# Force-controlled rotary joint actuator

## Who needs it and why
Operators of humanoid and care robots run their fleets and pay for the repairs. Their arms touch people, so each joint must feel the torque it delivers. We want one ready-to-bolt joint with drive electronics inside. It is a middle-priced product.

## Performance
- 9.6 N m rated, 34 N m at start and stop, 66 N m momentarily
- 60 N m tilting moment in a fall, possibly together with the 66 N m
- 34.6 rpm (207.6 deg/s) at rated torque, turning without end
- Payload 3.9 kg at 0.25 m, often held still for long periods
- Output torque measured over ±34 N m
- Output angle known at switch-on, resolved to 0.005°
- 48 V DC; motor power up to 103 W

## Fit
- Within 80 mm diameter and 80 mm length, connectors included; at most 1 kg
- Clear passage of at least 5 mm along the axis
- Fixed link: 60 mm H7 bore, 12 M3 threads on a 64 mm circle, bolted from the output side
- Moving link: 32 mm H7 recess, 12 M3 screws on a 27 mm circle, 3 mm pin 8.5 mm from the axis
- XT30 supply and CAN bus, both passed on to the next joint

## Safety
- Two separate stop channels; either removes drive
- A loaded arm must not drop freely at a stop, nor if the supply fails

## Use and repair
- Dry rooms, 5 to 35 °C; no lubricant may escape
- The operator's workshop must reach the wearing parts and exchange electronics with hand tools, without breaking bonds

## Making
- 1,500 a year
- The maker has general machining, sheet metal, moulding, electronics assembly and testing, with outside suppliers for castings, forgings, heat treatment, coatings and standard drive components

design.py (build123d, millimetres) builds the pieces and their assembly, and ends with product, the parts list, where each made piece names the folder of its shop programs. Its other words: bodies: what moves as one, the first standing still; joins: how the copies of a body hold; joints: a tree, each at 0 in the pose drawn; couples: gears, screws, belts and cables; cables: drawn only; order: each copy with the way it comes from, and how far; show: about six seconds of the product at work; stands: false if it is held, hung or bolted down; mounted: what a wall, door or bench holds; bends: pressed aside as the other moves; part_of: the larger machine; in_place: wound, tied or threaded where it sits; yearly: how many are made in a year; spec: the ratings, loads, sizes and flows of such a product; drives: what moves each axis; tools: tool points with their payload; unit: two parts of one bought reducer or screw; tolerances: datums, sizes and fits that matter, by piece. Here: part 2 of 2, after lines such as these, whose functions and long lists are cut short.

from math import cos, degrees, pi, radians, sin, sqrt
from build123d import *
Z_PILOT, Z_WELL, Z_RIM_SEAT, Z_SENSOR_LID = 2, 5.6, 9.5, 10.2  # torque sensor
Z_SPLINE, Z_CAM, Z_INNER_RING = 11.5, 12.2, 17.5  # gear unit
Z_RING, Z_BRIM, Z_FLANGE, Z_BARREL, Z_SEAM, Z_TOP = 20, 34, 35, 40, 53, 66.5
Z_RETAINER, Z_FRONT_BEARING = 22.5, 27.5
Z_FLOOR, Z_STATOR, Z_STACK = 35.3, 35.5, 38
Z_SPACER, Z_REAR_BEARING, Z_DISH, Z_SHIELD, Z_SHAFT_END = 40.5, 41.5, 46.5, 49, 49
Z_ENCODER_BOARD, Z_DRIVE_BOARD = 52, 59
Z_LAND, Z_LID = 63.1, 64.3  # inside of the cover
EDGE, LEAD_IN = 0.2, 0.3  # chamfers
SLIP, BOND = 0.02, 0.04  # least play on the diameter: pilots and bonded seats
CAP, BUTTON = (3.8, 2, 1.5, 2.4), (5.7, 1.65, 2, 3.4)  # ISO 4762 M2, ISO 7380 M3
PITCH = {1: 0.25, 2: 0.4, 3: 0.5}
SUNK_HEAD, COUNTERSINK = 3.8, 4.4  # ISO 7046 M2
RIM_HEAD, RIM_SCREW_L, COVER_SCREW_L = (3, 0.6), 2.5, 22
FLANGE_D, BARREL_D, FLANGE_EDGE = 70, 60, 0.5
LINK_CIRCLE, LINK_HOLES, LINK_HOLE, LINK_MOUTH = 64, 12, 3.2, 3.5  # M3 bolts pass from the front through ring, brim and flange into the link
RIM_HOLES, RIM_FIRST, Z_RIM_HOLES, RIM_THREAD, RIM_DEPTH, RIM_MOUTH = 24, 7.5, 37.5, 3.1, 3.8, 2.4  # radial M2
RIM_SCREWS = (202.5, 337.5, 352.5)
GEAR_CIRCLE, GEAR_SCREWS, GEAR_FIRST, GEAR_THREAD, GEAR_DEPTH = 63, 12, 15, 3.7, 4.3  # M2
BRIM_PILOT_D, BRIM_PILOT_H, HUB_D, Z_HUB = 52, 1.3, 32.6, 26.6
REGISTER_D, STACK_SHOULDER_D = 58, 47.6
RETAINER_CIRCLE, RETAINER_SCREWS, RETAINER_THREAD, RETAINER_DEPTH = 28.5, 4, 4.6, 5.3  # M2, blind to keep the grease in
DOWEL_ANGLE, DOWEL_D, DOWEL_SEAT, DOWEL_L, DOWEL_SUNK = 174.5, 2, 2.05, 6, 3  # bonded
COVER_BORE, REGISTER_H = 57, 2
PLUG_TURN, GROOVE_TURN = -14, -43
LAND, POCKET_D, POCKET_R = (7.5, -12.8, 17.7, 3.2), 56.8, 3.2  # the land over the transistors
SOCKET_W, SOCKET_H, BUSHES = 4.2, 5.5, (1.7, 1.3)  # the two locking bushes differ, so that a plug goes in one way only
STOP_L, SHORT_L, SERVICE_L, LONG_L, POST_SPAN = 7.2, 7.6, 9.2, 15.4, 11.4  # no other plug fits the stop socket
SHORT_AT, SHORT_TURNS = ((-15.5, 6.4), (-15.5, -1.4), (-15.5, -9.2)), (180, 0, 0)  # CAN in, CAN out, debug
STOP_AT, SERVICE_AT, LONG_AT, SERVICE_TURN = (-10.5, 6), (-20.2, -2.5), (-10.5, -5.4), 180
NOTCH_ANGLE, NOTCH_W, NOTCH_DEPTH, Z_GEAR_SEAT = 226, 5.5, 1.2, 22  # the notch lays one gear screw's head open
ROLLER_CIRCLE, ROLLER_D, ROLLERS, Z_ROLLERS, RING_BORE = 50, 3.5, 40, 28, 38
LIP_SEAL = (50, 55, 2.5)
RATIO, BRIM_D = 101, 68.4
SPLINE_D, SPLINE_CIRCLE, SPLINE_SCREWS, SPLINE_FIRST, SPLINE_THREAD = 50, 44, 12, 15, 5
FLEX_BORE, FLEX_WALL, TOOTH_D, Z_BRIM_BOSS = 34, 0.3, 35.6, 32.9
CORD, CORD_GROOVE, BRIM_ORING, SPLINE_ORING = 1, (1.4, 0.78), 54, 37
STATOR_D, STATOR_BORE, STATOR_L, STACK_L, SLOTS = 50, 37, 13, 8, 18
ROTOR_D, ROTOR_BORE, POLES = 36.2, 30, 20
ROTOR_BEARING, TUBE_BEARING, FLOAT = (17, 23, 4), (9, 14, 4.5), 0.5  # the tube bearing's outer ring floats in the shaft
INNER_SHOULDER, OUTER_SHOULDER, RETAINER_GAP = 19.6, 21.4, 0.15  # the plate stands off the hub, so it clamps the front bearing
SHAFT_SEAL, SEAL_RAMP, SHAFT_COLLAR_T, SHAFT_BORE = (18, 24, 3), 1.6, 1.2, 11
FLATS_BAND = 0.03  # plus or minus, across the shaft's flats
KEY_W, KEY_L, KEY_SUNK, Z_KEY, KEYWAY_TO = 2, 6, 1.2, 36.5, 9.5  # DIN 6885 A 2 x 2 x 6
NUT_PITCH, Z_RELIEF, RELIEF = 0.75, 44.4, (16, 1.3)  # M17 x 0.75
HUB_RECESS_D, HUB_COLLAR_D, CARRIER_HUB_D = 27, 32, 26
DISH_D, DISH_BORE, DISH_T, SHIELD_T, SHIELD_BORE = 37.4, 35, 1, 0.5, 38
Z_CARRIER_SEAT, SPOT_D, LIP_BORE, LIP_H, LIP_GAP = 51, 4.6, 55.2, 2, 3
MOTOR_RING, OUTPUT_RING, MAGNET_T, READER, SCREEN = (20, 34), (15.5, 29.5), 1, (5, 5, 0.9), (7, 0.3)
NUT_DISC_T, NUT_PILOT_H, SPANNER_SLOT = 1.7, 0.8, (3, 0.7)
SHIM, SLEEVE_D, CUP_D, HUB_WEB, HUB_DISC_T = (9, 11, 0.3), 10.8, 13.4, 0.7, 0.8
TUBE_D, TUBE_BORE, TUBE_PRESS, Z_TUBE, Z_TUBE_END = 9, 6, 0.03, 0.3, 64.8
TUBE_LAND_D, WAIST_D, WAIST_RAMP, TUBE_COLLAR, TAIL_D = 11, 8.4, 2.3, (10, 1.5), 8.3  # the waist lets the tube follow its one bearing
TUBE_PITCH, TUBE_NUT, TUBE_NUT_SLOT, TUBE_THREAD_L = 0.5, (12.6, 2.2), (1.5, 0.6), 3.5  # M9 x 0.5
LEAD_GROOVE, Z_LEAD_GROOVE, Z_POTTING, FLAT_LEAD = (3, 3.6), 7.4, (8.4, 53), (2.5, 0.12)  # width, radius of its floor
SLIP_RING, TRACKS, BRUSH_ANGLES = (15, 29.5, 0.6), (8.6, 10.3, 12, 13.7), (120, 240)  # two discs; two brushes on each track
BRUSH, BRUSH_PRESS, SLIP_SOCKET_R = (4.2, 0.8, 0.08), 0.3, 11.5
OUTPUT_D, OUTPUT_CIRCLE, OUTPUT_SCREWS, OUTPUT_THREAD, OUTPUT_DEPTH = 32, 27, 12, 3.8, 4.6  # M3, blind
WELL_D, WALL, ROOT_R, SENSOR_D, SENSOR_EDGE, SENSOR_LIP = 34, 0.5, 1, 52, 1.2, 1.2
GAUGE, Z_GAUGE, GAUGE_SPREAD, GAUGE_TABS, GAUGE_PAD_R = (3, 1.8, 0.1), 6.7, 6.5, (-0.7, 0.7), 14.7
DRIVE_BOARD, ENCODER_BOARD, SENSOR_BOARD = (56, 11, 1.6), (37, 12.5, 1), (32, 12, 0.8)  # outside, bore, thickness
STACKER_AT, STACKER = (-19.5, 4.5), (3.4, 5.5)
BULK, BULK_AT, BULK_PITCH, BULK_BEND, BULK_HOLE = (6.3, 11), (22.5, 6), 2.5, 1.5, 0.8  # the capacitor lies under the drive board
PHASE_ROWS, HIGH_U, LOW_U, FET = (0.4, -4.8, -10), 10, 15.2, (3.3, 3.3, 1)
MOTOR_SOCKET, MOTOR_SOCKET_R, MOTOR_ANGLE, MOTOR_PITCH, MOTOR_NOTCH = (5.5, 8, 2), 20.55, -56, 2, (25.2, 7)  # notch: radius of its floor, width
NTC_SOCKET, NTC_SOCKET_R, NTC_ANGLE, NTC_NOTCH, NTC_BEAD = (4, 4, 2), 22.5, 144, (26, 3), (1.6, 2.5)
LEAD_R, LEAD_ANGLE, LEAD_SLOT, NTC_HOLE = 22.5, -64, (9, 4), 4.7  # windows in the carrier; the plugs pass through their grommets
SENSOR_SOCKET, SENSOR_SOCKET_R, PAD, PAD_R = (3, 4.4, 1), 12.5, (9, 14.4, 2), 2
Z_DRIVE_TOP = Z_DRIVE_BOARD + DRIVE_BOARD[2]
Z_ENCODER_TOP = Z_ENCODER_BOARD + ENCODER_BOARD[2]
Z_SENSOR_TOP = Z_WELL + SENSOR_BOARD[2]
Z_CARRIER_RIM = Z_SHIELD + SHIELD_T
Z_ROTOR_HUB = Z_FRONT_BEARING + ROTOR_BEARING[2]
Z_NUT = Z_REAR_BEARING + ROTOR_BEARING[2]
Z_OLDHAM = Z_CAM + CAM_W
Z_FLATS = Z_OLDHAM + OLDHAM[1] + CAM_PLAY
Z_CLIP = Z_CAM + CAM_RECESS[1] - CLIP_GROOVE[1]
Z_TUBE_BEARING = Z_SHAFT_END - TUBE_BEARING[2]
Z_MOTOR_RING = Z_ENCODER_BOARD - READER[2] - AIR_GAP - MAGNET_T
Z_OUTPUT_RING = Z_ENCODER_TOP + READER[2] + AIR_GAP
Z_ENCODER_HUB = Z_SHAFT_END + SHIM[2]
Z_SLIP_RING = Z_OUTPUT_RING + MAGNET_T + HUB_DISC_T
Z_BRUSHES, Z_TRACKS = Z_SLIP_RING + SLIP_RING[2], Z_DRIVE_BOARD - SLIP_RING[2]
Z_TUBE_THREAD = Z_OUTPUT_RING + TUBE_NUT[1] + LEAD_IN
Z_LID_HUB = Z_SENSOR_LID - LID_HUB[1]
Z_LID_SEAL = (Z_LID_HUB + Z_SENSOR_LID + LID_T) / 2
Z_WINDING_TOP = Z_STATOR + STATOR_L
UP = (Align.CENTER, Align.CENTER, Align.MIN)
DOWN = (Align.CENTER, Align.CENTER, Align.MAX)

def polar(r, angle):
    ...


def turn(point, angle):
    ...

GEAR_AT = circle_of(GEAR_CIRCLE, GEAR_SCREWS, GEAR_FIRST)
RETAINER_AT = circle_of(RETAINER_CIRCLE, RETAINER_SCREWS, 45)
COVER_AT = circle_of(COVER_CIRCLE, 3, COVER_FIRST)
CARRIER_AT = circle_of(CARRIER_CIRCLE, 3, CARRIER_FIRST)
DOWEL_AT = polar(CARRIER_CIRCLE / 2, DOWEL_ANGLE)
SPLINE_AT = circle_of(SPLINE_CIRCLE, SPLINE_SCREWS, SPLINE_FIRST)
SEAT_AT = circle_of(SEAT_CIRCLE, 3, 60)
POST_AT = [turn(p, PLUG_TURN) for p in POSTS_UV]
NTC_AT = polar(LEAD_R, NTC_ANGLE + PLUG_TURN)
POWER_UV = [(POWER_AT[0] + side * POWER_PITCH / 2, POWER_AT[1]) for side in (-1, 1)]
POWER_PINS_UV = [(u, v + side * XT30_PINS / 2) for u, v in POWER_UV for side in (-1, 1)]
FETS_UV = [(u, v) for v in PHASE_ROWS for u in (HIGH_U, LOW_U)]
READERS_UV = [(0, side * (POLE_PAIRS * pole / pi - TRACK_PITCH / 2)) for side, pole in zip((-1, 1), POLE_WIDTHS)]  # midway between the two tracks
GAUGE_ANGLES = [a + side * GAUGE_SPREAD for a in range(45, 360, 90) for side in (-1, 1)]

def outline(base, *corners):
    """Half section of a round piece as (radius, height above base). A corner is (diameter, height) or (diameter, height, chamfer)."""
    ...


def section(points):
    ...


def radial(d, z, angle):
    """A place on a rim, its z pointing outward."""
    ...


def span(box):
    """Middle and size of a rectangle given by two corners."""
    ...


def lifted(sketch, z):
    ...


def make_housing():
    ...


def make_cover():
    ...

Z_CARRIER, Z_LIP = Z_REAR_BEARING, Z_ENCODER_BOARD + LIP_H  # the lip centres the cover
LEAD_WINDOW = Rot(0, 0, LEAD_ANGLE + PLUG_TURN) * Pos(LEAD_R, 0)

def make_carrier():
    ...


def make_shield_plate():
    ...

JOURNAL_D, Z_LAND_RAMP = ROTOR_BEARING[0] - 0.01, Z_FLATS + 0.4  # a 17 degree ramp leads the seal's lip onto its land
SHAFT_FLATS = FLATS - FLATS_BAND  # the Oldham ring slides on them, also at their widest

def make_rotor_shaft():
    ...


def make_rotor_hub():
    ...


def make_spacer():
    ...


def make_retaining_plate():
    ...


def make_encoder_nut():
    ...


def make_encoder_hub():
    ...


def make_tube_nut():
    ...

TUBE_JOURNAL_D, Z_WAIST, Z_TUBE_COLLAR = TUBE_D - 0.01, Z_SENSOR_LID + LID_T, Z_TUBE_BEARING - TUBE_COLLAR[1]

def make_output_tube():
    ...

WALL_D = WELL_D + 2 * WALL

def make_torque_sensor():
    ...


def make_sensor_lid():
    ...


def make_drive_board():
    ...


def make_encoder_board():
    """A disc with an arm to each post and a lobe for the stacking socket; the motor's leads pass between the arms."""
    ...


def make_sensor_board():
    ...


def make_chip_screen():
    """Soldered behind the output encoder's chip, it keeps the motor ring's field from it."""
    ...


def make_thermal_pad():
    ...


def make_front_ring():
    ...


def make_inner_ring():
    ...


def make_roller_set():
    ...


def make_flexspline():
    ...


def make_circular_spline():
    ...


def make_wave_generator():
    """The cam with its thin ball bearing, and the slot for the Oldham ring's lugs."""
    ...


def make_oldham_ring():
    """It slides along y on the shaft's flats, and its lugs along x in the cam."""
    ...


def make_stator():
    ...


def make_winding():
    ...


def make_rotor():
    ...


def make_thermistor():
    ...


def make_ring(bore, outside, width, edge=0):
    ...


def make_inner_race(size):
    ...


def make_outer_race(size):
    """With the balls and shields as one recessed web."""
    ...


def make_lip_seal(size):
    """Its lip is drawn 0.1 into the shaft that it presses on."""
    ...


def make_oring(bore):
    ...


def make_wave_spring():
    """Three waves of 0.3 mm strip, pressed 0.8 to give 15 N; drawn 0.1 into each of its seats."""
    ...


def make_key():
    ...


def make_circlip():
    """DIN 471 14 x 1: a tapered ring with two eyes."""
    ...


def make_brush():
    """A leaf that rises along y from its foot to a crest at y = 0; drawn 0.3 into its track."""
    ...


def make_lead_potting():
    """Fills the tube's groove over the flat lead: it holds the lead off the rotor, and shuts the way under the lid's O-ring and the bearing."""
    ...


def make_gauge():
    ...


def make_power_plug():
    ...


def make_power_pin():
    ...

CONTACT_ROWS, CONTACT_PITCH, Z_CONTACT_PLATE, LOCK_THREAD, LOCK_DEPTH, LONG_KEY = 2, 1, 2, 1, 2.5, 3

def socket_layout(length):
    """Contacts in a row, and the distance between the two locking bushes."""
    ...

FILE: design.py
def make_socket_contacts(length):
    """Contacts and locking bushes, joined to one piece."""
    count, bushes = socket_layout(length)
    with BuildPart() as contacts:
        with Locations((0, 0, Z_CONTACT_PLATE)):
            Box(CONTACT_ROWS + 1, bushes + 1.8, 0.4, align=DOWN)
            with GridLocations(CONTACT_ROWS, CONTACT_PITCH, 2, count):
                Box(0.4, 0.4, SOCKET_H - Z_CONTACT_PLATE - 0.4, align=UP)
            for side, d in zip((-1, 1), BUSHES):
                with Locations((0, side * bushes / 2)):
                    Cylinder(d / 2, SOCKET_H - Z_CONTACT_PLATE, align=UP)
                    Cylinder(LOCK_THREAD / 2, SOCKET_H - Z_CONTACT_PLATE, align=UP, mode=Mode.SUBTRACT)
    return contacts.part


def make_socket(length):
    """The long one, whose posts hide its bushes, is keyed by a hole off its middle."""
    count, bushes = socket_layout(length)
    with BuildPart() as shell:
        with BuildSketch():
            RectangleRounded(SOCKET_W, length, 0.6)
        extrude(amount=SOCKET_H)
        with BuildSketch(Plane.XY.offset(Z_CONTACT_PLATE)):
            with GridLocations(CONTACT_ROWS, 0, 2, 1):
                SlotOverall(count * CONTACT_PITCH + 0.3, 1.1, rotation=90)
            for side, d in zip((-1, 1), BUSHES):
                with Locations((0, side * bushes / 2)):
                    Circle(d / 2)
            with Locations((0, LONG_KEY)) if length == LONG_L else GridLocations(0, 1.2, 1, count - 2):
                Circle(0.25)
        extrude(amount=SOCKET_H, mode=Mode.SUBTRACT)
        with Locations((0, 0, Z_CONTACT_PLATE)):
            Box(CONTACT_ROWS + 1, bushes + 1.8, 0.4, align=DOWN, mode=Mode.SUBTRACT)
    return shell.part


def make_jack_post():
    with BuildPart() as post:
        revolve(section(outline(0, (0, -LOCK_DEPTH), (LOCK_THREAD, -LOCK_DEPTH), (LOCK_THREAD, 0), (2.5, 0), (2.5, 1.3, 0.15), (LOCK_THREAD, 1.3), (LOCK_THREAD, 0.3), (0, 0.3))), Axis.Z)
    return post.part


def make_block(size):
    with BuildPart() as block:
        Box(*size, align=UP)
    return block.part


def make_bulk_capacitor():
    """Its leads are bent up through the board."""
    d, length = BULK
    wire = BULK_HOLE - 0.2
    with BuildPart() as capacitor:
        with BuildSketch(Plane.XZ.offset(BULK_BEND)):
            with Locations((0, -d / 2)):
                Circle(d / 2)
        extrude(amount=length)
        fillet(capacitor.edges().filter_by(GeomType.CIRCLE), 0.4)
        with Locations([(side * BULK_PITCH / 2, 0, -d / 2) for side in (-1, 1)]):
            Cylinder(wire / 2, d / 2 + DRIVE_BOARD[2] + 0.6, align=UP)
            Box(wire + 0.1, BULK_BEND + 1, wire, align=(Align.CENTER, Align.MAX, Align.CENTER))
    return capacitor.part


def make_header(size):
    """A side-entry socket, open toward +x, with a key rib beside its middle."""
    length, width, height = size
    with BuildPart() as header:
        Box(length, width, height, align=UP)
        with Locations((0.75, 0, 0.3)):
            Box(length - 1.5, width - 1.2, height - 0.6, align=UP, mode=Mode.SUBTRACT)
        with Locations((0.75, width / 6, 0.3)):
            Box(length - 1.5, 0.4, 0.3, align=UP)
    return header.part


def make_lead_plug(size):
    length, width, height = size
    with BuildPart() as plug:
        with Locations((1.25, 0, 0.32)):
            Box(length - 0.5, width - 1.16, height - 0.64, align=UP)
        with Locations((1.25, width / 6, 0.3)):
            Box(length, 0.5, 0.35, align=UP, mode=Mode.SUBTRACT)
    return plug.part


def make_grommet(length, width):
    """Lines a hole in the carrier; its collar lies on the carrier's rear face."""
    shape = lambda more: SlotOverall(length + more, width + more, rotation=90) if length > width else Circle((width + more) / 2)
    with BuildPart() as grommet:
        for more, amount in ((0.1, Z_SHIELD - Z_ENCODER_BOARD), (0.8, 0.6)):
            with BuildSketch():
                shape(more)
            extrude(amount=amount)
        with BuildSketch():
            shape(-1.1)
        extrude(amount=5, both=True, mode=Mode.SUBTRACT)
    return grommet.part


STANDOFF_H, STUD_L = Z_DRIVE_BOARD - Z_ENCODER_TOP, 3.5


def make_stacking_socket():
    with BuildPart() as socket:
        Box(*STACKER, STANDOFF_H - 1.5, align=UP)
        with Locations((0, 0, 1)):
            Box(1.2, STACKER[1] - 1.2, STANDOFF_H, align=UP, mode=Mode.SUBTRACT)
    return socket.part


def make_stacking_header():
    with BuildPart() as header:
        Box(*STACKER, 1, align=DOWN)
        Box(1.16, STACKER[1] - 1.24, STANDOFF_H - 1.5, align=DOWN)
    return header.part


# ---- Fasteners (bought)
def make_cap_screw(length):
    head, high, key, _ = CAP
    with BuildPart() as screw:
        revolve(section(outline(0, (0, -length), (2, -length, 0.24), (2, 0), (head, 0), (head, high, 0.16), (0, high))), Axis.Z)
        with BuildSketch(Plane.XY.offset(high)):
            RegularPolygon(key / 2, 6, major_radius=False)
        extrude(amount=-0.55 * high, mode=Mode.SUBTRACT)
    return screw.part


def make_button_screw(length):
    head, high, key, _ = BUTTON
    with BuildPart() as screw:
        with BuildSketch(Plane.XZ):
            with BuildLine():
                Polyline((1.2, high), (0, high), (0, -length), (1.15, -length), (3 / 2, 0.35 - length), (3 / 2, 0), (head / 2, 0), (head / 2, 0.25))
                RadiusArc((head / 2, 0.25), (1.2, high), -3.2)
            make_face()
        revolve(axis=Axis.Z)
        with BuildSketch(Plane.XY.offset(high)):
            RegularPolygon(key / 2, 6, major_radius=False)
        extrude(amount=-1, mode=Mode.SUBTRACT)
    return screw.part


def cross_recess(length, width):
    with BuildSketch() as cross:
        for angle in (0, 90):
            Rectangle(length, width, rotation=angle)
    return cross.sketch


def make_sunk_screw(length):
    rim = (COUNTERSINK - SUNK_HEAD) / 2
    recess = cross_recess(2, 0.6)
    with BuildPart() as screw:
        revolve(section(outline(0, (0, -length), (2, -length, 0.2), (2, (2 - COUNTERSINK) / 2), (SUNK_HEAD, -rim), (SUNK_HEAD, 0), (0, 0))), Axis.Z)
        extrude(recess, 0.9, dir=(0, 0, -1), taper=10, mode=Mode.SUBTRACT)
    return screw.part


def make_rim_screw():
    head, high = RIM_HEAD
    recess = lifted(cross_recess(1.6, 0.5), high)
    with BuildPart() as screw:
        revolve(section(outline(0, (0, -RIM_SCREW_L), (2, -RIM_SCREW_L, 0.24), (2, 0), (head, 0), (head, high, EDGE), (0, high))), Axis.Z)
        extrude(recess, high, dir=(0, 0, -1), mode=Mode.SUBTRACT)
    return screw.part


def make_standoff():
    with BuildPart() as standoff:
        with BuildSketch():
            RegularPolygon(3.5 / 2, 6, major_radius=False)
        extrude(amount=STANDOFF_H)
        Cylinder(2 / 2, STUD_L, align=DOWN)
        with Locations((0, 0, STANDOFF_H)):
            Hole(2 / 2, 3.2)
    return standoff.part


def make_dowel():
    with BuildPart() as dowel:
        revolve(section(outline(0, (0, 0), (DOWEL_D, 0, EDGE), (DOWEL_D, DOWEL_L, EDGE), (0, DOWEL_L))), Axis.Z)
    return dowel.part


PLUGS, FLIP = Rot(0, 0, PLUG_TURN), Rot(180, 0, 0)


def on_drive(uv, angle=0):
    return PLUGS * Pos(*uv, Z_DRIVE_TOP) * Rot(0, 0, angle)


def height(z):
    return Pos(0, 0, z)


if __name__ == "__main__":
    m2x4, m2x6, m2x8, m2x16 = (make_cap_screw(length) for length in (4, 6, 8, 16))
    spline_screw, cover_screw, rim_screw = make_button_screw(12), make_sunk_screw(COVER_SCREW_L), make_rim_screw()
    standoff, gauge, brush, fet, reader = make_standoff(), make_gauge(), make_brush(), make_block(FET), make_block(READER)
    rotor_inner, rotor_outer = make_inner_race(ROTOR_BEARING), make_outer_race(ROTOR_BEARING)
    power_plug, power_pin, jack_post, brim_oring = make_power_plug(), make_power_pin(), make_jack_post(), make_oring(BRIM_ORING)
    short_socket, short_contacts = make_socket(SHORT_L), make_socket_contacts(SHORT_L)
    sunk_cord = CORD_GROOVE[1] / 2
    motor_socket_place = on_drive(polar(MOTOR_SOCKET_R, MOTOR_ANGLE), MOTOR_ANGLE)
    ntc_socket_place = on_drive(polar(NTC_SOCKET_R, NTC_ANGLE), NTC_ANGLE)
    assembly = Compound(children=[
        height(Z_HUB) * make_housing(),  # Housing-1
        height(Z_SEAM) * make_cover(),  # Cover-1
        height(Z_CARRIER) * make_carrier(),  # Carrier-1
        height(Z_SHIELD) * make_shield_plate(),  # Shield plate-1
        height(Z_RETAINER) * make_retaining_plate(),  # Retaining plate-1
        height(Z_CAM) * make_rotor_shaft(),  # Rotor shaft-1
        height(Z_ROTOR_HUB) * make_rotor_hub(),  # Rotor hub-1
        height(Z_SPACER) * make_spacer(),  # Spacer-1
        height(Z_NUT) * make_encoder_nut(),  # Encoder nut-1
        height(Z_ENCODER_HUB) * make_encoder_hub(),  # Encoder hub-1
        height(Z_OUTPUT_RING) * make_tube_nut(),  # Tube nut-1
        height(Z_TUBE) * make_output_tube(),  # Output tube-1
        height(0) * make_torque_sensor(),  # Torque sensor-1
        height(Z_LID_HUB) * make_sensor_lid(),  # Sensor lid-1
        PLUGS * height(Z_DRIVE_BOARD) * make_drive_board(),  # Drive board-1
        PLUGS * height(Z_ENCODER_BOARD) * make_encoder_board(),  # Encoder board-1
        height(Z_WELL) * make_sensor_board(),  # Sensor board-1
        PLUGS * Pos(*READERS_UV[1], Z_ENCODER_BOARD - SCREEN[1]) * make_chip_screen(),  # Chip screen-1
        PLUGS * Pos(*span(LAND)[0], Z_LAND - PAD[2]) * make_thermal_pad(),  # Thermal pad-1
        height(Z_RING) * make_front_ring(),  # Front ring-1
        height(Z_INNER_RING) * make_inner_ring(),  # Output bearing inner ring-1
        height(Z_ROLLERS) * make_roller_set(),  # Output bearing rollers-1
        height(Z_CAM) * make_flexspline(),  # Flexspline-1
        height(Z_SPLINE) * make_circular_spline(),  # Circular spline-1
        height(Z_CAM) * make_wave_generator(),  # Wave generator-1
        height(Z_OLDHAM) * make_oldham_ring(),  # Oldham ring-1
        height(Z_CLIP) * make_circlip(),  # Circlip-1
        height(Z_STACK) * make_stator(),  # Stator-1
        height(Z_STATOR) * make_winding(),  # Stator winding-1
        height(Z_STACK) * make_rotor(),  # Rotor-1
        Pos(*NTC_AT, Z_WINDING_TOP) * make_thermistor(),  # Thermistor-1
        *[height(z) * rotor_inner for z in (Z_FRONT_BEARING, Z_REAR_BEARING)],  # Rotor bearing inner ring
        *[height(z) * rotor_outer for z in (Z_FRONT_BEARING, Z_REAR_BEARING)],  # Rotor bearing outer ring
        height(Z_TUBE_BEARING) * make_inner_race(TUBE_BEARING),  # Tube bearing inner ring-1
        height(Z_TUBE_BEARING) * make_outer_race(TUBE_BEARING),  # Tube bearing outer ring-1
        height(Z_SHAFT_END) * make_ring(SHIM[0] + BOND, *SHIM[1:]),  # Shim-1
        height(Z_NUT) * make_wave_spring(),  # Wave spring-1
        Pos(ROTOR_BEARING[0] / 2 - KEY_SUNK, 0, Z_KEY) * make_key(),  # Key-1
        height(Z_RETAINER + SHAFT_SEAL[2]) * FLIP * make_lip_seal(SHAFT_SEAL),  # Shaft seal-1
        height(Z_RING) * make_lip_seal(LIP_SEAL),  # Output seal-1
        *[height(z - sunk_cord) * brim_oring for z in (Z_FLANGE, Z_BRIM_BOSS)],  # Brim O-ring
        height(Z_SPLINE + sunk_cord) * make_oring(SPLINE_ORING),  # Spline O-ring-1
        height(Z_LID_SEAL) * make_oring(TUBE_LAND_D),  # Lid O-ring-1
        height(Z_MOTOR_RING) * make_ring(*MOTOR_RING, MAGNET_T, 0.15),  # Motor encoder ring-1
        height(Z_OUTPUT_RING) * make_ring(*OUTPUT_RING, MAGNET_T, 0.15),  # Output encoder ring-1
        height(Z_SLIP_RING) * make_ring(*SLIP_RING),  # Slip ring rotor-1
        *[Rot(0, 0, a) * Pos(r, 0, Z_BRUSHES) * brush for a in BRUSH_ANGLES for r in TRACKS],  # Slip ring brushes
        height(Z_TRACKS) * make_ring(*SLIP_RING),  # Slip ring tracks-1
        height(Z_TUBE) * make_lead_potting(),  # Lead potting-1
        *[Rot(0, 0, a) * height(Z_GAUGE) * gauge for a in GAUGE_ANGLES],  # Strain gauge
        *[Pos(r, 0, z) * make_block(SENSOR_SOCKET) for r, z in ((SENSOR_SOCKET_R, Z_SENSOR_TOP), (SLIP_SOCKET_R, Z_BRUSHES))],  # Sensor lead socket
        *[on_drive(uv) * power_plug for uv in POWER_UV],  # Power plug
        *[on_drive(uv) * power_pin for uv in POWER_PINS_UV],  # Power pin
        *[on_drive(*place) * short_socket for place in zip(SHORT_AT, SHORT_TURNS)],  # Signal socket
        *[on_drive(*place) * short_contacts for place in zip(SHORT_AT, SHORT_TURNS)],  # Signal contacts
        on_drive(STOP_AT) * make_socket(STOP_L),  # Stop socket-1
        on_drive(STOP_AT) * make_socket_contacts(STOP_L),  # Stop contacts-1
        on_drive(SERVICE_AT, SERVICE_TURN) * make_socket(SERVICE_L),  # Service socket-1
        on_drive(SERVICE_AT, SERVICE_TURN) * make_socket_contacts(SERVICE_L),  # Service contacts-1
        on_drive(LONG_AT) * make_socket(LONG_L),  # Long socket-1
        on_drive(LONG_AT) * make_socket_contacts(LONG_L),  # Long contacts-1
        *[on_drive(LONG_AT) * Pos(0, side * POST_SPAN / 2, SOCKET_H) * jack_post for side in (-1, 1)],  # Jack post
        *[on_drive(uv) * fet for uv in FETS_UV],  # Power transistor
        PLUGS * Pos(*BULK_AT, Z_DRIVE_BOARD) * make_bulk_capacitor(),  # Bulk capacitor-1
        motor_socket_place * make_header(MOTOR_SOCKET),  # Motor socket-1
        motor_socket_place * make_lead_plug(MOTOR_SOCKET),  # Motor plug-1
        ntc_socket_place * make_header(NTC_SOCKET),  # Thermistor socket-1
        ntc_socket_place * make_lead_plug(NTC_SOCKET),  # Thermistor plug-1
        PLUGS * Pos(*STACKER_AT, Z_ENCODER_TOP) * make_stacking_socket(),  # Stacking socket-1
        PLUGS * Pos(*STACKER_AT, Z_DRIVE_BOARD) * make_stacking_header(),  # Stacking header-1
        PLUGS * Pos(*READERS_UV[0], Z_ENCODER_BOARD) * FLIP * reader,  # Motor encoder chip-1
        PLUGS * Pos(*READERS_UV[1], Z_ENCODER_TOP) * reader,  # Output encoder chip-1
        height(Z_ENCODER_BOARD) * LEAD_WINDOW * make_grommet(*LEAD_SLOT),  # Motor lead grommet-1
        Pos(*NTC_AT, Z_ENCODER_BOARD) * make_grommet(NTC_HOLE, NTC_HOLE),  # Thermistor grommet-1
        Pos(*DOWEL_AT, Z_SHIELD - DOWEL_SUNK) * make_dowel(),  # Dowel-1
        *[Pos(*p, Z_ENCODER_TOP) * standoff for p in POST_AT],  # Standoff
        *[Pos(*p, Z_DRIVE_TOP) * m2x4 for p in POST_AT],  # Drive board screw, thread lock
        *[Pos(*p, Z_SENSOR_TOP) * m2x4 for p in SEAT_AT],  # Sensor board screw, thread lock
        *[Pos(*p, Z_CARRIER_SEAT) * m2x6 for p in CARRIER_AT],  # Carrier screw, thread lock
        *[Pos(*p, Z_RETAINER) * FLIP * m2x8 for p in RETAINER_AT],  # Retainer screw, thread lock
        *[Pos(*p, Z_GEAR_SEAT) * FLIP * m2x16 for p in GEAR_AT],  # Gear screw, thread lock
        *[Pos(*p, Z_RIM_SEAT) * FLIP * spline_screw for p in SPLINE_AT],  # Spline screw, thread lock
        *[Pos(*p, Z_TOP) * cover_screw for p in COVER_AT],  # Cover screw, thread lock
        *[radial(FLANGE_D, Z_RIM_HOLES, a) * rim_screw for a in RIM_SCREWS],  # Rim screw, thread lock
    ])


def copies(name, count):
    return [f"{name}-{k + 1}" for k in range(count)]


def made(folder, material, finish, **more):
    return {"folder": folder, "material": material, "finish": finish, **more}


def bought(name, material, finish, grams, **more):
    return {"bought": name, "material": material, "finish": finish, "grams": grams, **more}


def thread(d, start, end, male=False, pitch=None):
    return {"male": male, "d": d, "pitch": pitch or PITCH[d], "from": list(start), "to": list(end)}


def put(*names, way=1, travel=40):
    return {"put": list(names), "from": [0, 0, way] if way in (1, -1) else list(way), "travel": travel}


def group(name, *steps):
    return {"group": name, "steps": list(steps)}


def lead(d, finish, body, *points):
    return {"d": d, "finish": finish, "through": [[body, list(p), list(way)] for p, way in points]}


def plug_lead(d, finish, side, window_angle, socket_angle, socket_r, socket):
    """From the winding up through its grommet, outward in a slack S, and round the drive board's edge into its plug."""
    z, plug_end, bend, up = Z_DRIVE_TOP + socket[2] / 2, socket_r + socket[0] / 2 + 1, 3 * d, (0, 0, 1)
    place = lambda r, angle, z: (*turn((r, side), angle + PLUG_TURN), z)
    return lead(d, finish, "housing", (place(LEAD_R, window_angle, Z_WINDING_TOP), up), (place(LEAD_R, window_angle, Z_CARRIER_SEAT), up),
                (place(plug_end + bend, socket_angle, z - bend), up), (place(plug_end, socket_angle, z), (*polar(-1, socket_angle + PLUG_TURN), 0)))


def sensor_lead():
    """A flex print along the tube, with a slack hump and a plug at each end."""
    r, half, inward, outward, up = LEAD_GROOVE[1] + FLAT_LEAD[1] / 2 + 0.02, SENSOR_SOCKET[0] / 2, (-1, 0, 0), (1, 0, 0), (0, 0, 1)
    z0, z1 = (z + SENSOR_SOCKET[2] / 2 for z in (Z_SENSOR_TOP, Z_BRUSHES))
    return lead(FLAT_LEAD[1], "#d08a2a plastic", "output", ((SENSOR_SOCKET_R - half, 0, z0), inward), ((r + 4.5, 0, z0 + 1.1), inward), ((r + 1.2, 0, Z_POTTING[0] - 1.2), inward),
                ((r, 0, Z_POTTING[0]), up), ((r, 0, z1 - 1.2), up), ((r + 1.2, 0, z1), outward), ((r + 3.7, 0, z1 + 0.8), outward), ((SLIP_SOCKET_R - half, 0, z1), outward))


def gauge_lead(angle, tab):
    """A slack arch from a gauge's tab to its pad, soldered from above before the lid goes on."""
    r, z = WELL_D / 2 - GAUGE[2] - 0.02, Z_GAUGE + GAUGE[1] - 0.4
    place = lambda r, z: (*turn((r, tab), angle), z)
    inward, down = (*polar(-1, angle), 0), (0, 0, -1)
    return lead(0.1, "white plastic", "output", (place(r, z), inward), (place(GAUGE_PAD_R + 0.8, z + 0.6), inward), (place(GAUGE_PAD_R, z - 0.2), down), (place(GAUGE_PAD_R, Z_SENSOR_TOP), down))


def fit(d, z, size):
    """A round face of a piece, by its diameter and a height in the piece."""
    return {"at": [0, d / 2, z], "size": size}


def level(d, z, place):
    """A flat face of a piece, held to plus or minus place."""
    return {"at": [0, d / 2, z], "place": place}


STEEL, AMBER, GREY = "bearing steel 100Cr6", "#b06f2c plastic", "#a8a49b plastic"
# The gear unit's hole patterns, the stator's tab and the slip ring's diameters are made to order
GEAR = "strain wave gear unit, size 14, ratio 100, hat type, high torque, with crossed roller bearing and Oldham coupling"
MOTOR = "frameless torque motor 50x08, 48 V, 0.3 N m rated, 0.96 N m peak, 18 slots, 20 poles"
SLIP_NAME = "pancake slip ring on two printed discs, 4 ways, gold on gold, twin brushes, 5 V 0.5 A"
XT30_NAME = "XT30UPB-M power plug, 15 A"
STOP_NAME, SHORT_NAME, SERVICE_NAME, LONG_NAME = (f"polarised micro signal socket, {ways} ways, 1 mm pitch, with screw locks" for ways in (6, 8, 10, 16))
BRUSHES = copies("Slip ring brushes", len(TRACKS) * len(BRUSH_ANGLES))

product = {
    "name": "Force-controlled rotary joint actuator, size 14",
    "yearly": 1500,
    "part_of": "humanoid robot",
    "stands": False,
    "mounted": ["Housing-1"],
    "pieces": {
        "Housing": made("housing", "aluminium 7075-T6", "aluminium"),
        "Cover": made("cover", "aluminium 6061-T6", "aluminium"),
        "Carrier": made("carrier", "aluminium 6061-T6", "aluminium"),
        "Shield plate": made("shield_plate", "steel DC01", "zinc steel"),
        "Retaining plate": made("retaining_plate", "steel C45", "blackened steel"),
        "Rotor shaft": made("rotor_shaft", "alloy steel 42CrMo4", "steel",
                            threads=[thread(ROTOR_BEARING[0], (0, 0, Z_SHAFT_END - Z_CAM), (0, 0, Z_RELIEF + RELIEF[1] - Z_CAM), True, NUT_PITCH)]),
        "Rotor hub": made("rotor_hub", "steel C45", "blackened steel"),
        "Spacer": made("spacer", "stainless steel 303", "stainless steel"),
        "Encoder nut": made("encoder_nut", "steel C45", "blackened steel", threads=[thread(ROTOR_BEARING[0], (0, 0, 0), (0, 0, Z_MOTOR_RING + NUT_PILOT_H - Z_NUT), False, NUT_PITCH)]),
        "Encoder hub": made("encoder_hub", "steel C45", "blackened steel"),
        "Tube nut": made("tube_nut", "steel C45", "blackened steel", threads=[thread(TUBE_D, (0, 0, 0), (0, 0, TUBE_NUT[1]), False, TUBE_PITCH)]),
        "Output tube": made("output_tube", "aluminium 7075-T6", "black anodised",
                            threads=[thread(TUBE_D, (0, 0, Z_TUBE_THREAD - Z_TUBE), (0, 0, Z_TUBE_THREAD - TUBE_THREAD_L - Z_TUBE), True, TUBE_PITCH)]),
        "Torque sensor": made("torque_sensor", "alloy steel 42CrMo4", "nickel"),
        "Sensor lid": made("sensor_lid", "steel C45", "blackened steel"),
        "Drive board": made("drive_board", "FR4", "green plastic"),
        "Encoder board": made("encoder_board", "FR4", "green plastic"),
        "Sensor board": made("sensor_board", "FR4", "green plastic"),
        "Chip screen": made("chip_screen", "steel DC01", "tin"),
        "Thermal pad": made("thermal_pad", "silicone", "#7fa3c7 rubber"),
        "Front ring": bought(GEAR, STEEL, "steel", 155),
        "Output bearing inner ring": bought(GEAR, STEEL, "steel", 85, threads=[thread(3, (*p, 0), (*p, SPLINE_THREAD)) for p in SPLINE_AT]),
        "Output bearing rollers": bought(GEAR, STEEL, "chrome", 10),
        "Flexspline": bought(GEAR, "alloy steel 42CrMo4", "blackened steel", 25),
        "Circular spline": bought(GEAR, "alloy steel 42CrMo4", "steel", 41),
        "Wave generator": bought(GEAR, STEEL, "steel", 22),
        "Oldham ring": bought(GEAR, "alloy steel 42CrMo4", "steel", 3),
        "Circlip": bought("circlip DIN 471 14x1", "spring steel", "blackened steel", 0.6, flexible=True),
        "Stator": bought(MOTOR, "electrical steel M270-35A", "dark grey steel", 34),
        "Stator winding": bought(MOTOR, "copper", "copper", 30),
        "Rotor": bought(MOTOR, "steel", "nickel", 18),
        "Thermistor": bought("NTC thermistor 10k, glass bead", "glass", "black plastic", 0.015),
        "Rotor bearing inner ring": bought("ball bearing 6703-2Z 17x23x4", STEEL, "steel", 1.6),
        "Rotor bearing outer ring": bought("ball bearing 6703-2Z 17x23x4", STEEL, "steel", 2.6),
        "Tube bearing inner ring": bought("ball bearing 679-2RS 9x14x4.5", STEEL, "steel", 0.8),
        "Tube bearing outer ring": bought("ball bearing 679-2RS 9x14x4.5", STEEL, "steel", 1.2),
        "Shim": bought("shim ring 9x11x0.3, from a set of 0.1 to 0.5 in steps of 0.05", "stainless steel 304", "stainless steel", 0.07),
        "Wave spring": bought("wave spring washer 20.6x22.6x0.3 for 23 mm bearings, free height 1.8", "spring steel", "blackened steel", 0.16, flexible=True),
        "Key": bought("parallel key DIN 6885 A 2x2x6", "steel C45", "steel", 0.2),
        "Shaft seal": bought("rotary shaft lip seal G 18x24x3 NBR", "rubber NBR", "black rubber", 0.5),
        "Output seal": bought("rotary shaft lip seal 50x55x2.5 NBR", "rubber NBR", "black rubber", 1.2),
        "Brim O-ring": {"bought": f"ORING {BRIM_ORING}x{CORD}", "material": "rubber NBR"},
        "Spline O-ring": {"bought": f"ORING {SPLINE_ORING}x{CORD}", "material": "rubber NBR"},
        "Lid O-ring": {"bought": f"ORING {TUBE_LAND_D}x{CORD}", "material": "rubber NBR"},
        "Motor encoder ring": bought("nonius magnet ring 20x34x1, 32 and 31 pole pairs, 1.5 mm poles", "ferrite", "#3a3028 plastic", 2.2),
        "Output encoder ring": bought("nonius magnet ring 15.5x29.5x1, 32 and 31 pole pairs, 1.28 mm poles", "ferrite", "#3a3028 plastic", 1.8),
        "Motor encoder chip": bought("iC-MU150 magnetic absolute encoder chip, 17 bits, DFN16", "epoxy", "black plastic", 0.06),
        "Output encoder chip": bought("iC-MU magnetic absolute encoder chip, 17 bits, DFN16", "epoxy", "black plastic", 0.06),
        "Motor lead grommet": bought("oval cable grommet 9x4", "silicone", "black rubber", 0.05),
        "Thermistor grommet": bought("cable grommet 4.7", "silicone", "black rubber", 0.03),
        "Slip ring rotor": bought(SLIP_NAME, "FR4", "black plastic", 0.6),
        "Slip ring brushes": bought(SLIP_NAME, "phosphor bronze", "gold", 0.003, flexible=True),
        "Slip ring tracks": bought(SLIP_NAME, "FR4", "gold", 0.6),
        "Lead potting": bought("epoxy potting compound", "epoxy", "black plastic", 0.1),
        "Strain gauge": bought("encapsulated foil shear strain gauge 350 ohm, grid at 45 degrees, 3x1.8, with leads", "polyimide", "#d08a2a plastic", 0.001),
        "Sensor lead socket": bought("flat cable socket, 4 ways, 0.5 mm pitch", "PBT-GF30", "white plastic", 0.03),
        "Power plug": bought(XT30_NAME, "PA6", AMBER, 0.4),
        "Power pin": bought(XT30_NAME, "brass", "#d9b38c brass", 0.3),
        "Signal socket": bought(SHORT_NAME, "PBT-GF30", GREY, 0.3),
        "Signal contacts": bought(SHORT_NAME, "brass", "#6b4e1e brass", 0.1),
        "Stop socket": bought(STOP_NAME, "PBT-GF30", GREY, 0.3),
        "Stop contacts": bought(STOP_NAME, "brass", "#6b4e1e brass", 0.1),
        "Service socket": bought(SERVICE_NAME, "PBT-GF30", GREY, 0.3),
        "Service contacts": bought(SERVICE_NAME, "brass", "#6b4e1e brass", 0.1),
        "Long socket": bought(LONG_NAME, "PBT-GF30", GREY, 0.5),
        "Long contacts": bought(LONG_NAME, "brass", "#6b4e1e brass", 0.2,
                                threads=[thread(LOCK_THREAD, (0, side * POST_SPAN / 2, SOCKET_H), (0, side * POST_SPAN / 2, Z_CONTACT_PLATE)) for side in (-1, 1)]),
        "Jack post": bought("jack post M1", "stainless steel 303", "stainless steel", 0.05, threads=[thread(LOCK_THREAD, (0, 0, 0), (0, 0, -LOCK_DEPTH), True)]),
        "Power transistor": bought("CSD19537Q3 MOSFET 100 V", "epoxy", "black plastic", 0.03),
        "Bulk capacitor": bought("electrolytic capacitor 47 uF 63 V, 105 C, 6.3x11", "aluminium", "black plastic", 0.5),
        "Motor socket": bought("wire-to-board socket, 3 ways, 2 mm pitch, 6.5 A", "PA6", "black plastic", 0.2),
        "Motor plug": bought("keyed crimp plug, 3 ways, 2 mm pitch, 6.5 A", "PA6", "white plastic", 0.2),

        "Thermistor socket": bought("wire-to-board socket, 2 ways, 1 mm pitch", "PA6", "black plastic", 0.1),
        "Thermistor plug": bought("keyed crimp plug, 2 ways, 1 mm pitch", "PA6", "white plastic", 0.1),
        "Stacking socket": bought("board-to-board socket, 8 ways, 1 mm pitch, 6 mm stack", "PBT-GF30", "black plastic", 0.1),
        "Stacking header": bought("board-to-board header, 8 ways, 1 mm pitch, 6 mm stack", "PBT-GF30", "black plastic", 0.1),
        "Dowel": {"bought": f"ISO2338 {DOWEL_D}x{DOWEL_L}"},
        "Standoff": bought("hexagon standoff M2x6, male-female", "brass", "brass", 0.5,
                           threads=[thread(2, (0, 0, 0), (0, 0, -STUD_L), True), thread(2, (0, 0, STANDOFF_H), (0, 0, STANDOFF_H - 3.2))]),
        # Cap and button screws are class 12.9. Both nuts, the standoffs and the jack posts are thread-locked like the screws
        "Drive board screw, thread lock": {"bought": "ISO4762 M2x4"},
        "Sensor board screw, thread lock": {"bought": "ISO4762 M2x4"},
        "Carrier screw, thread lock": {"bought": "ISO4762 M2x6"},
        "Retainer screw, thread lock": {"bought": "ISO4762 M2x8"},
        "Gear screw, thread lock": {"bought": "ISO4762 M2x16"},
        "Spline screw, thread lock": {"bought": "ISO7380 M3x12"},
        "Cover screw, thread lock": bought(f"countersunk screw M2x{COVER_SCREW_L}, cross recess, DIN 965", "stainless steel 304", "stainless steel", 0.5,
                                           threads=[thread(2, (0, 0, (2 - COUNTERSINK) / 2), (0, 0, -COVER_SCREW_L), True)]),
        "Rim screw, thread lock": bought(f"miniature pan head screw M2x{RIM_SCREW_L}, cross recess", "stainless steel 304", "stainless steel", 0.08,
                                         threads=[thread(2, (0, 0, 0), (0, 0, -RIM_SCREW_L), True)]),
    },
    "bodies": {
        "housing": ["Housing-1"],
        "output": ["Torque sensor-1", "Sensor lid-1", "Lid O-ring-1", "Output tube-1", "Circular spline-1", "Output bearing inner ring-1", "Output bearing rollers-1", "Spline O-ring-1",
                   "Sensor board-1", "Encoder hub-1", "Output encoder ring-1", "Slip ring rotor-1", "Lead potting-1", "Tube bearing inner ring-1", "Shim-1", "Tube nut-1", *BRUSHES,
                   *copies("Sensor lead socket", 2), *copies("Strain gauge", 8), *copies("Sensor board screw, thread lock", 3), *copies("Spline screw, thread lock", SPLINE_SCREWS)],
        "rotor": ["Rotor shaft-1", "Rotor hub-1", "Rotor-1", "Key-1", "Spacer-1", "Encoder nut-1", "Motor encoder ring-1", "Wave generator-1", "Oldham ring-1", "Circlip-1",
                  *copies("Rotor bearing inner ring", 2), "Tube bearing outer ring-1"],
    },
    # Flange sealant, not drawn, shuts the grease in round the retaining plate's spigot; a silicone coat, not drawn, covers gauges and pads
    "joins": [
        ["Stator-1", "Housing-1", "glue"], ["Thermistor-1", "Stator winding-1", "glue"], ["Rotor-1", "Rotor hub-1", "glue"],
        ["Motor encoder ring-1", "Encoder nut-1", "glue"], ["Output encoder ring-1", "Encoder hub-1", "glue"], ["Slip ring rotor-1", "Encoder hub-1", "glue"],
        ["Dowel-1", "Housing-1", "glue"], ["Lead potting-1", "Output tube-1", "glue"], ["Thermal pad-1", "Cover-1", "glue"], ["Sensor lid-1", "Torque sensor-1", "glue"],
        ["Output tube-1", "Torque sensor-1", "press"], ["Shaft seal-1", "Retaining plate-1", "press"], ["Output seal-1", "Front ring-1", "press"],
        ["Motor lead grommet-1", "Carrier-1", "press"], ["Thermistor grommet-1", "Carrier-1", "press"], ["Motor plug-1", "Motor socket-1", "press"], ["Thermistor plug-1", "Thermistor socket-1", "press"],
        *[[gauge, "Torque sensor-1", "glue"] for gauge in copies("Strain gauge", 8)],
        *[[part, "Drive board-1", "solder"] for part in [*copies("Power pin", 4), *copies("Signal socket", 3), *copies("Power transistor", 6), "Stop socket-1",
                                                         "Service socket-1", "Long socket-1", "Motor socket-1", "Thermistor socket-1", "Stacking header-1", "Slip ring tracks-1", "Bulk capacitor-1"]],
        *[[part, "Encoder board-1", "solder"] for part in ["Stacking socket-1", "Motor encoder chip-1", "Output encoder chip-1", "Chip screen-1"]],
        *[[part, "Slip ring rotor-1", "solder"] for part in [*BRUSHES, "Sensor lead socket-2"]],
        ["Sensor lead socket-1", "Sensor board-1", "solder"],
    ],
    # Both hinges turn without end: the sensor's lead passes a slip ring.
    "joints": [
        {"name": "output", "type": "hinge", "on": "housing", "moves": "output", "at": [0, 0, Z_ROLLERS], "axis": [0, 0, 1]},
        {"name": "rotor", "type": "hinge", "on": "housing", "moves": "rotor", "at": [0, 0, Z_STACK], "axis": [0, 0, 1]},
    ],
    "couples": [{"follows": "rotor", "drive": "output", "ratio": RATIO, "between": ["Wave generator-1", "Circular spline-1"], "unit": True}],
    "bends": [[brush, "Slip ring tracks-1"] for brush in BRUSHES],
    "drives": [{"joint": "output", "by": ["Stator-1", "Rotor-1"], "rated": 9.6, "peak": 34, "speed": 207.6, "brake": False}],
    "tools": [{"on": "Torque sensor-1", "at": [0, 0, 0], "payload_kg": 3.9}],
    # Rails: 48 V from the robot's battery through either XT30 plug, 1.5 A rated and 5 A peak, passed on by the other plug; fuse, clamp and soft start;
    #   5 V 0.4 A from the drive board's converter; 3.3 V 0.15 A from its regulator. Braking energy goes back to the battery;
    #   if the rail passes 55 V, the controller's comparator shorts the windings, which then take it.
    # Motor: six 100 V transistors under a DRV8353 gate driver, through the motor plug and three phase leads, 6.5 A peak.
    # Winding thermistor: its pair and plug, to an analogue input of the controller.
    # Motor and output encoders: two chips on the encoder board, each with its EEPROM; 5 V and SPI through the stacking connector.
    # Torque sensor: gauge leads to the sensor board; 5 V and a serial pair through the flat lead and the slip ring to the drive board.
    # Stop button: two loops on the stop socket, both fed with test pulses and read back. Loop A gates the three high-side signals; loop B trips the timer's
    #   latched break. Either takes the supply off the motor, and the low sides short the windings, so a load sinks slowly. There is no holding brake and no fan.
    "cables": [
        *[plug_lead(1.1, f"{colour} plastic", k * MOTOR_PITCH, LEAD_ANGLE, MOTOR_ANGLE, MOTOR_SOCKET_R, MOTOR_SOCKET) for k, colour in ((-1, "red"), (0, "yellow"), (1, "black"))],
        *[plug_lead(0.5, "white plastic", side * 0.35, NTC_ANGLE, NTC_ANGLE, NTC_SOCKET_R, NTC_SOCKET) for side in (-1, 1)],
        sensor_lead(),
        *[gauge_lead(angle, tab) for angle in GAUGE_ANGLES for tab in GAUGE_TABS],
    ],
    # Leads have no steps of their own. The stator comes with its plugs on, and shield and carrier pass over them; the flat lead is laid before the potting,
    # plugged at the front before the lid goes on, and at the rear after the tube nut
    "order": [
        {"put": ["Housing-1"]},
        put("Dowel-1"),
        group("stator", {"put": ["Stator-1", "Stator winding-1"]}, put("Thermistor-1")),
        put("@stator"),
        group("shaft", {"put": ["Rotor shaft-1"]}, put("Rotor bearing inner ring-1", "Rotor bearing outer ring-1"), put("Key-1", way=(1, 0, 0), travel=20)),
        put("@shaft", way=-1),
        group("retainer", {"put": ["Retaining plate-1"]}, put("Shaft seal-1", way=-1)),
        put("@retainer", way=-1),
        put(*copies("Retainer screw, thread lock", RETAINER_SCREWS), way=-1),
        group("rotor", {"put": ["Rotor hub-1"]}, put("Rotor-1")),
        put("@rotor"),
        put("Spacer-1"),
        put("Rotor bearing inner ring-2", "Rotor bearing outer ring-2"),
        put("Wave spring-1"),
        put("Shield plate-1"),
        group("carrier", {"put": ["Carrier-1"]}, put("Motor lead grommet-1", "Thermistor grommet-1")),
        put("@carrier"),
        put(*copies("Carrier screw, thread lock", 3)),
        put("Encoder nut-1"),
        put("Motor encoder ring-1"),
        group("gear", {"put": ["Front ring-1", "Output bearing inner ring-1", "Output bearing rollers-1"]}, put("Output seal-1", way=-1), put("Circular spline-1", way=-1),
              put("Brim O-ring-2"), put("Flexspline-1"), put("Brim O-ring-1")),
        put("@gear", way=-1),
        put(*copies("Gear screw, thread lock", GEAR_SCREWS), way=-1),
        put("Oldham ring-1", way=-1),
        put("Wave generator-1", way=-1),
        put("Circlip-1", way=-1),
        put("Spline O-ring-1", way=-1),
        group("potted tube", {"put": ["Output tube-1"]}, {"put": ["Lead potting-1"], "in_place": "poured"}),
        group("sensor board", {"put": ["Sensor board-1"]}, put("Sensor lead socket-1")),
        group("lid", {"put": ["Sensor lid-1"]}, put("Lid O-ring-1")),
        group("sensor", {"put": ["Torque sensor-1"]}, put(*copies("Strain gauge", 8)), put("@sensor board"), put(*copies("Sensor board screw, thread lock", 3)),
              put("@potted tube"), put("@lid", travel=70)),
        put("@sensor", way=-1, travel=70),
        put(*copies("Spline screw, thread lock", SPLINE_SCREWS), way=-1),
        put("Tube bearing inner ring-1", "Tube bearing outer ring-1"),
        put("Shim-1"),
        group("encoder board", {"put": ["Encoder board-1"]}, put("Motor encoder chip-1", "Chip screen-1", way=-1), put("Output encoder chip-1", "Stacking socket-1")),
        put("@encoder board"),
        put(*copies("Standoff", len(POST_AT))),
        group("brush disc", {"put": ["Slip ring rotor-1"]}, put(*BRUSHES, "Sensor lead socket-2")),
        group("output encoder", {"put": ["Encoder hub-1"]}, put("Output encoder ring-1", way=-1), put("@brush disc")),
        put("@output encoder"),
        put("Tube nut-1"),
        group("drive", {"put": ["Drive board-1"]}, put(*copies("Power transistor", 6), "Motor socket-1", "Thermistor socket-1"), put("Stacking header-1", "Slip ring tracks-1", "Bulk capacitor-1", way=-1),
              *[put(f"Signal socket-{k}", f"Signal contacts-{k}") for k in (1, 2, 3)], *[put(f"{name} socket-1", f"{name} contacts-1") for name in ("Stop", "Service", "Long")],
              put(*copies("Jack post", 2)), *[put(f"Power plug-{k}", f"Power pin-{2 * k - 1}", f"Power pin-{2 * k}") for k in (1, 2)]),
        put("@drive"),
        put(*copies("Drive board screw, thread lock", len(POST_AT))),
        put("Motor plug-1", way=(*polar(1, MOTOR_ANGLE + PLUG_TURN), 0), travel=20),
        put("Thermistor plug-1", way=(*polar(1, NTC_ANGLE + PLUG_TURN), 0), travel=20),
        group("cover", {"put": ["Cover-1"]}, put("Thermal pad-1", way=-1)),
        put("@cover"),
        put(*copies("Cover screw, thread lock", 3)),
        *[put(f"Rim screw, thread lock-{k + 1}", way=(*polar(1, a), 0), travel=10) for k, a in enumerate(RIM_SCREWS)],
    ],
    "show": [{"move": {"output": 200}, "seconds": 1.6}, {"move": {"output": -70}, "seconds": 2}, {"move": {"output": 25}, "seconds": 1.2}, {"move": {"output": 0}, "seconds": 1.2}],
    "tolerances": {
        "Housing": {"datums": [[0, OUTER_SHOULDER / 2 + 0.4, Z_ROTOR_HUB - Z_HUB], [0, ROTOR_BEARING[1] / 2, Z_FRONT_BEARING + 2 - Z_HUB]],
                    "features": [fit(ROTOR_BEARING[1], Z_FRONT_BEARING + 2 - Z_HUB, "H6"), fit(STATOR_D, Z_STACK + 4 - Z_HUB, "H7"), fit(REGISTER_D, Z_SHIELD + 1 - Z_HUB, "H7"),
                                 fit(BRIM_PILOT_D - SLIP, Z_FLANGE - 0.3 - Z_HUB, "h6"), fit(BARREL_D, Z_BARREL + 5 - Z_HUB, "h7"),
                                 level(STATOR_D + 2, Z_SHIELD - Z_HUB, 0.05), level(BRIM_D, Z_FLANGE - Z_HUB, 0.05)]},
        "Cover": {"features": [fit(REGISTER_D, REGISTER_H / 2, "H8")]},
        "Carrier": {"datums": [[0, STATOR_D / 2, Z_CARRIER_RIM - Z_CARRIER], [0, (REGISTER_D - SLIP) / 2, Z_CARRIER_RIM + 1 - Z_CARRIER]],
                    "features": [fit(ROTOR_BEARING[1], 2, "H7"), fit(REGISTER_D - SLIP, Z_CARRIER_RIM + 1 - Z_CARRIER, "h6"), level(DISH_D + 2, Z_ENCODER_BOARD - Z_CARRIER, 0.03)]},
        "Retaining plate": {"features": [fit(SHAFT_SEAL[1], 1.5, "H8"), fit(ROTOR_BEARING[1] - SLIP, Z_HUB + 0.4 - Z_RETAINER, "h7")]},
        "Rotor shaft": {"features": [fit(JOURNAL_D, Z_FRONT_BEARING + 2.5 - Z_CAM, "js5"), fit(TUBE_BEARING[1], Z_TUBE_BEARING + 2 - Z_CAM, "H7"),
                                     *[{"at": [side * SHAFT_FLATS / 2, 0, Z_FLATS - 1 - Z_CAM], "place": FLATS_BAND / 2} for side in (-1, 1)]]},
        "Rotor hub": {"datums": [[0, ROTOR_BEARING[0] / 2 + 0.8, 0], [0, ROTOR_BEARING[0] / 2, 3]],
                      "features": [fit(ROTOR_BEARING[0], 3, "H7"), fit(ROTOR_BORE - BOND, Z_STACK + 4 - Z_ROTOR_HUB, "h7"), level(HUB_RECESS_D - 4, Z_SPACER - Z_ROTOR_HUB, 0.03)]},
        "Encoder nut": {"datums": [[0, ROTOR_BEARING[0] / 2 + 0.8, 0]], "features": [level(MOTOR_RING[1] - 4, Z_MOTOR_RING - Z_NUT, 0.03)]},
        "Encoder hub": {"datums": [[0, SLEEVE_D / 2 - 0.3, 0], [0, TUBE_D / 2, 2]],
                        "features": [fit(TUBE_D, 2, "H7"), level(OUTPUT_RING[1] - 4, Z_OUTPUT_RING + MAGNET_T - Z_ENCODER_HUB, 0.03)]},
        "Output tube": {"datums": [[0, TUBE_LAND_D / 2 - 0.4, Z_WELL - Z_TUBE], [0, (TUBE_D + TUBE_PRESS) / 2, 2.5]],
                        "features": [fit(TUBE_D + TUBE_PRESS, 2.5, "js6"), fit(TUBE_JOURNAL_D, Z_TUBE_BEARING + 2 - Z_TUBE, "js6"), level(TUBE_COLLAR[0] - 0.4, Z_TUBE_BEARING - Z_TUBE, 0.05)]},
        "Torque sensor": {"datums": [[0, SPLINE_CIRCLE / 2, Z_SPLINE], [0, SPLINE_D / 2, Z_SPLINE + 0.5]],
                          "features": [fit(SPLINE_D, Z_SPLINE + 0.5, "H7"), fit(OUTPUT_D - SLIP, 1, "h7"), fit(TUBE_D, 3, "H6"), fit(WELL_D, Z_GAUGE + 1, "H8"), fit(WALL_D, Z_GAUGE + 1, "h8")]},
    },
    "spec": {
        "size": [FLANGE_D, FLANGE_D, None], "grams": 860, "volts": 48, "watts": 103, "rpm": 3500,
        "mates": [["Housing-1", f"PCD {LINK_CIRCLE}"], ["Torque sensor-1", f"PCD {OUTPUT_CIRCLE}"]],
        "loads": [{"joint": "output", "newton_metres": 66}],
    },
}
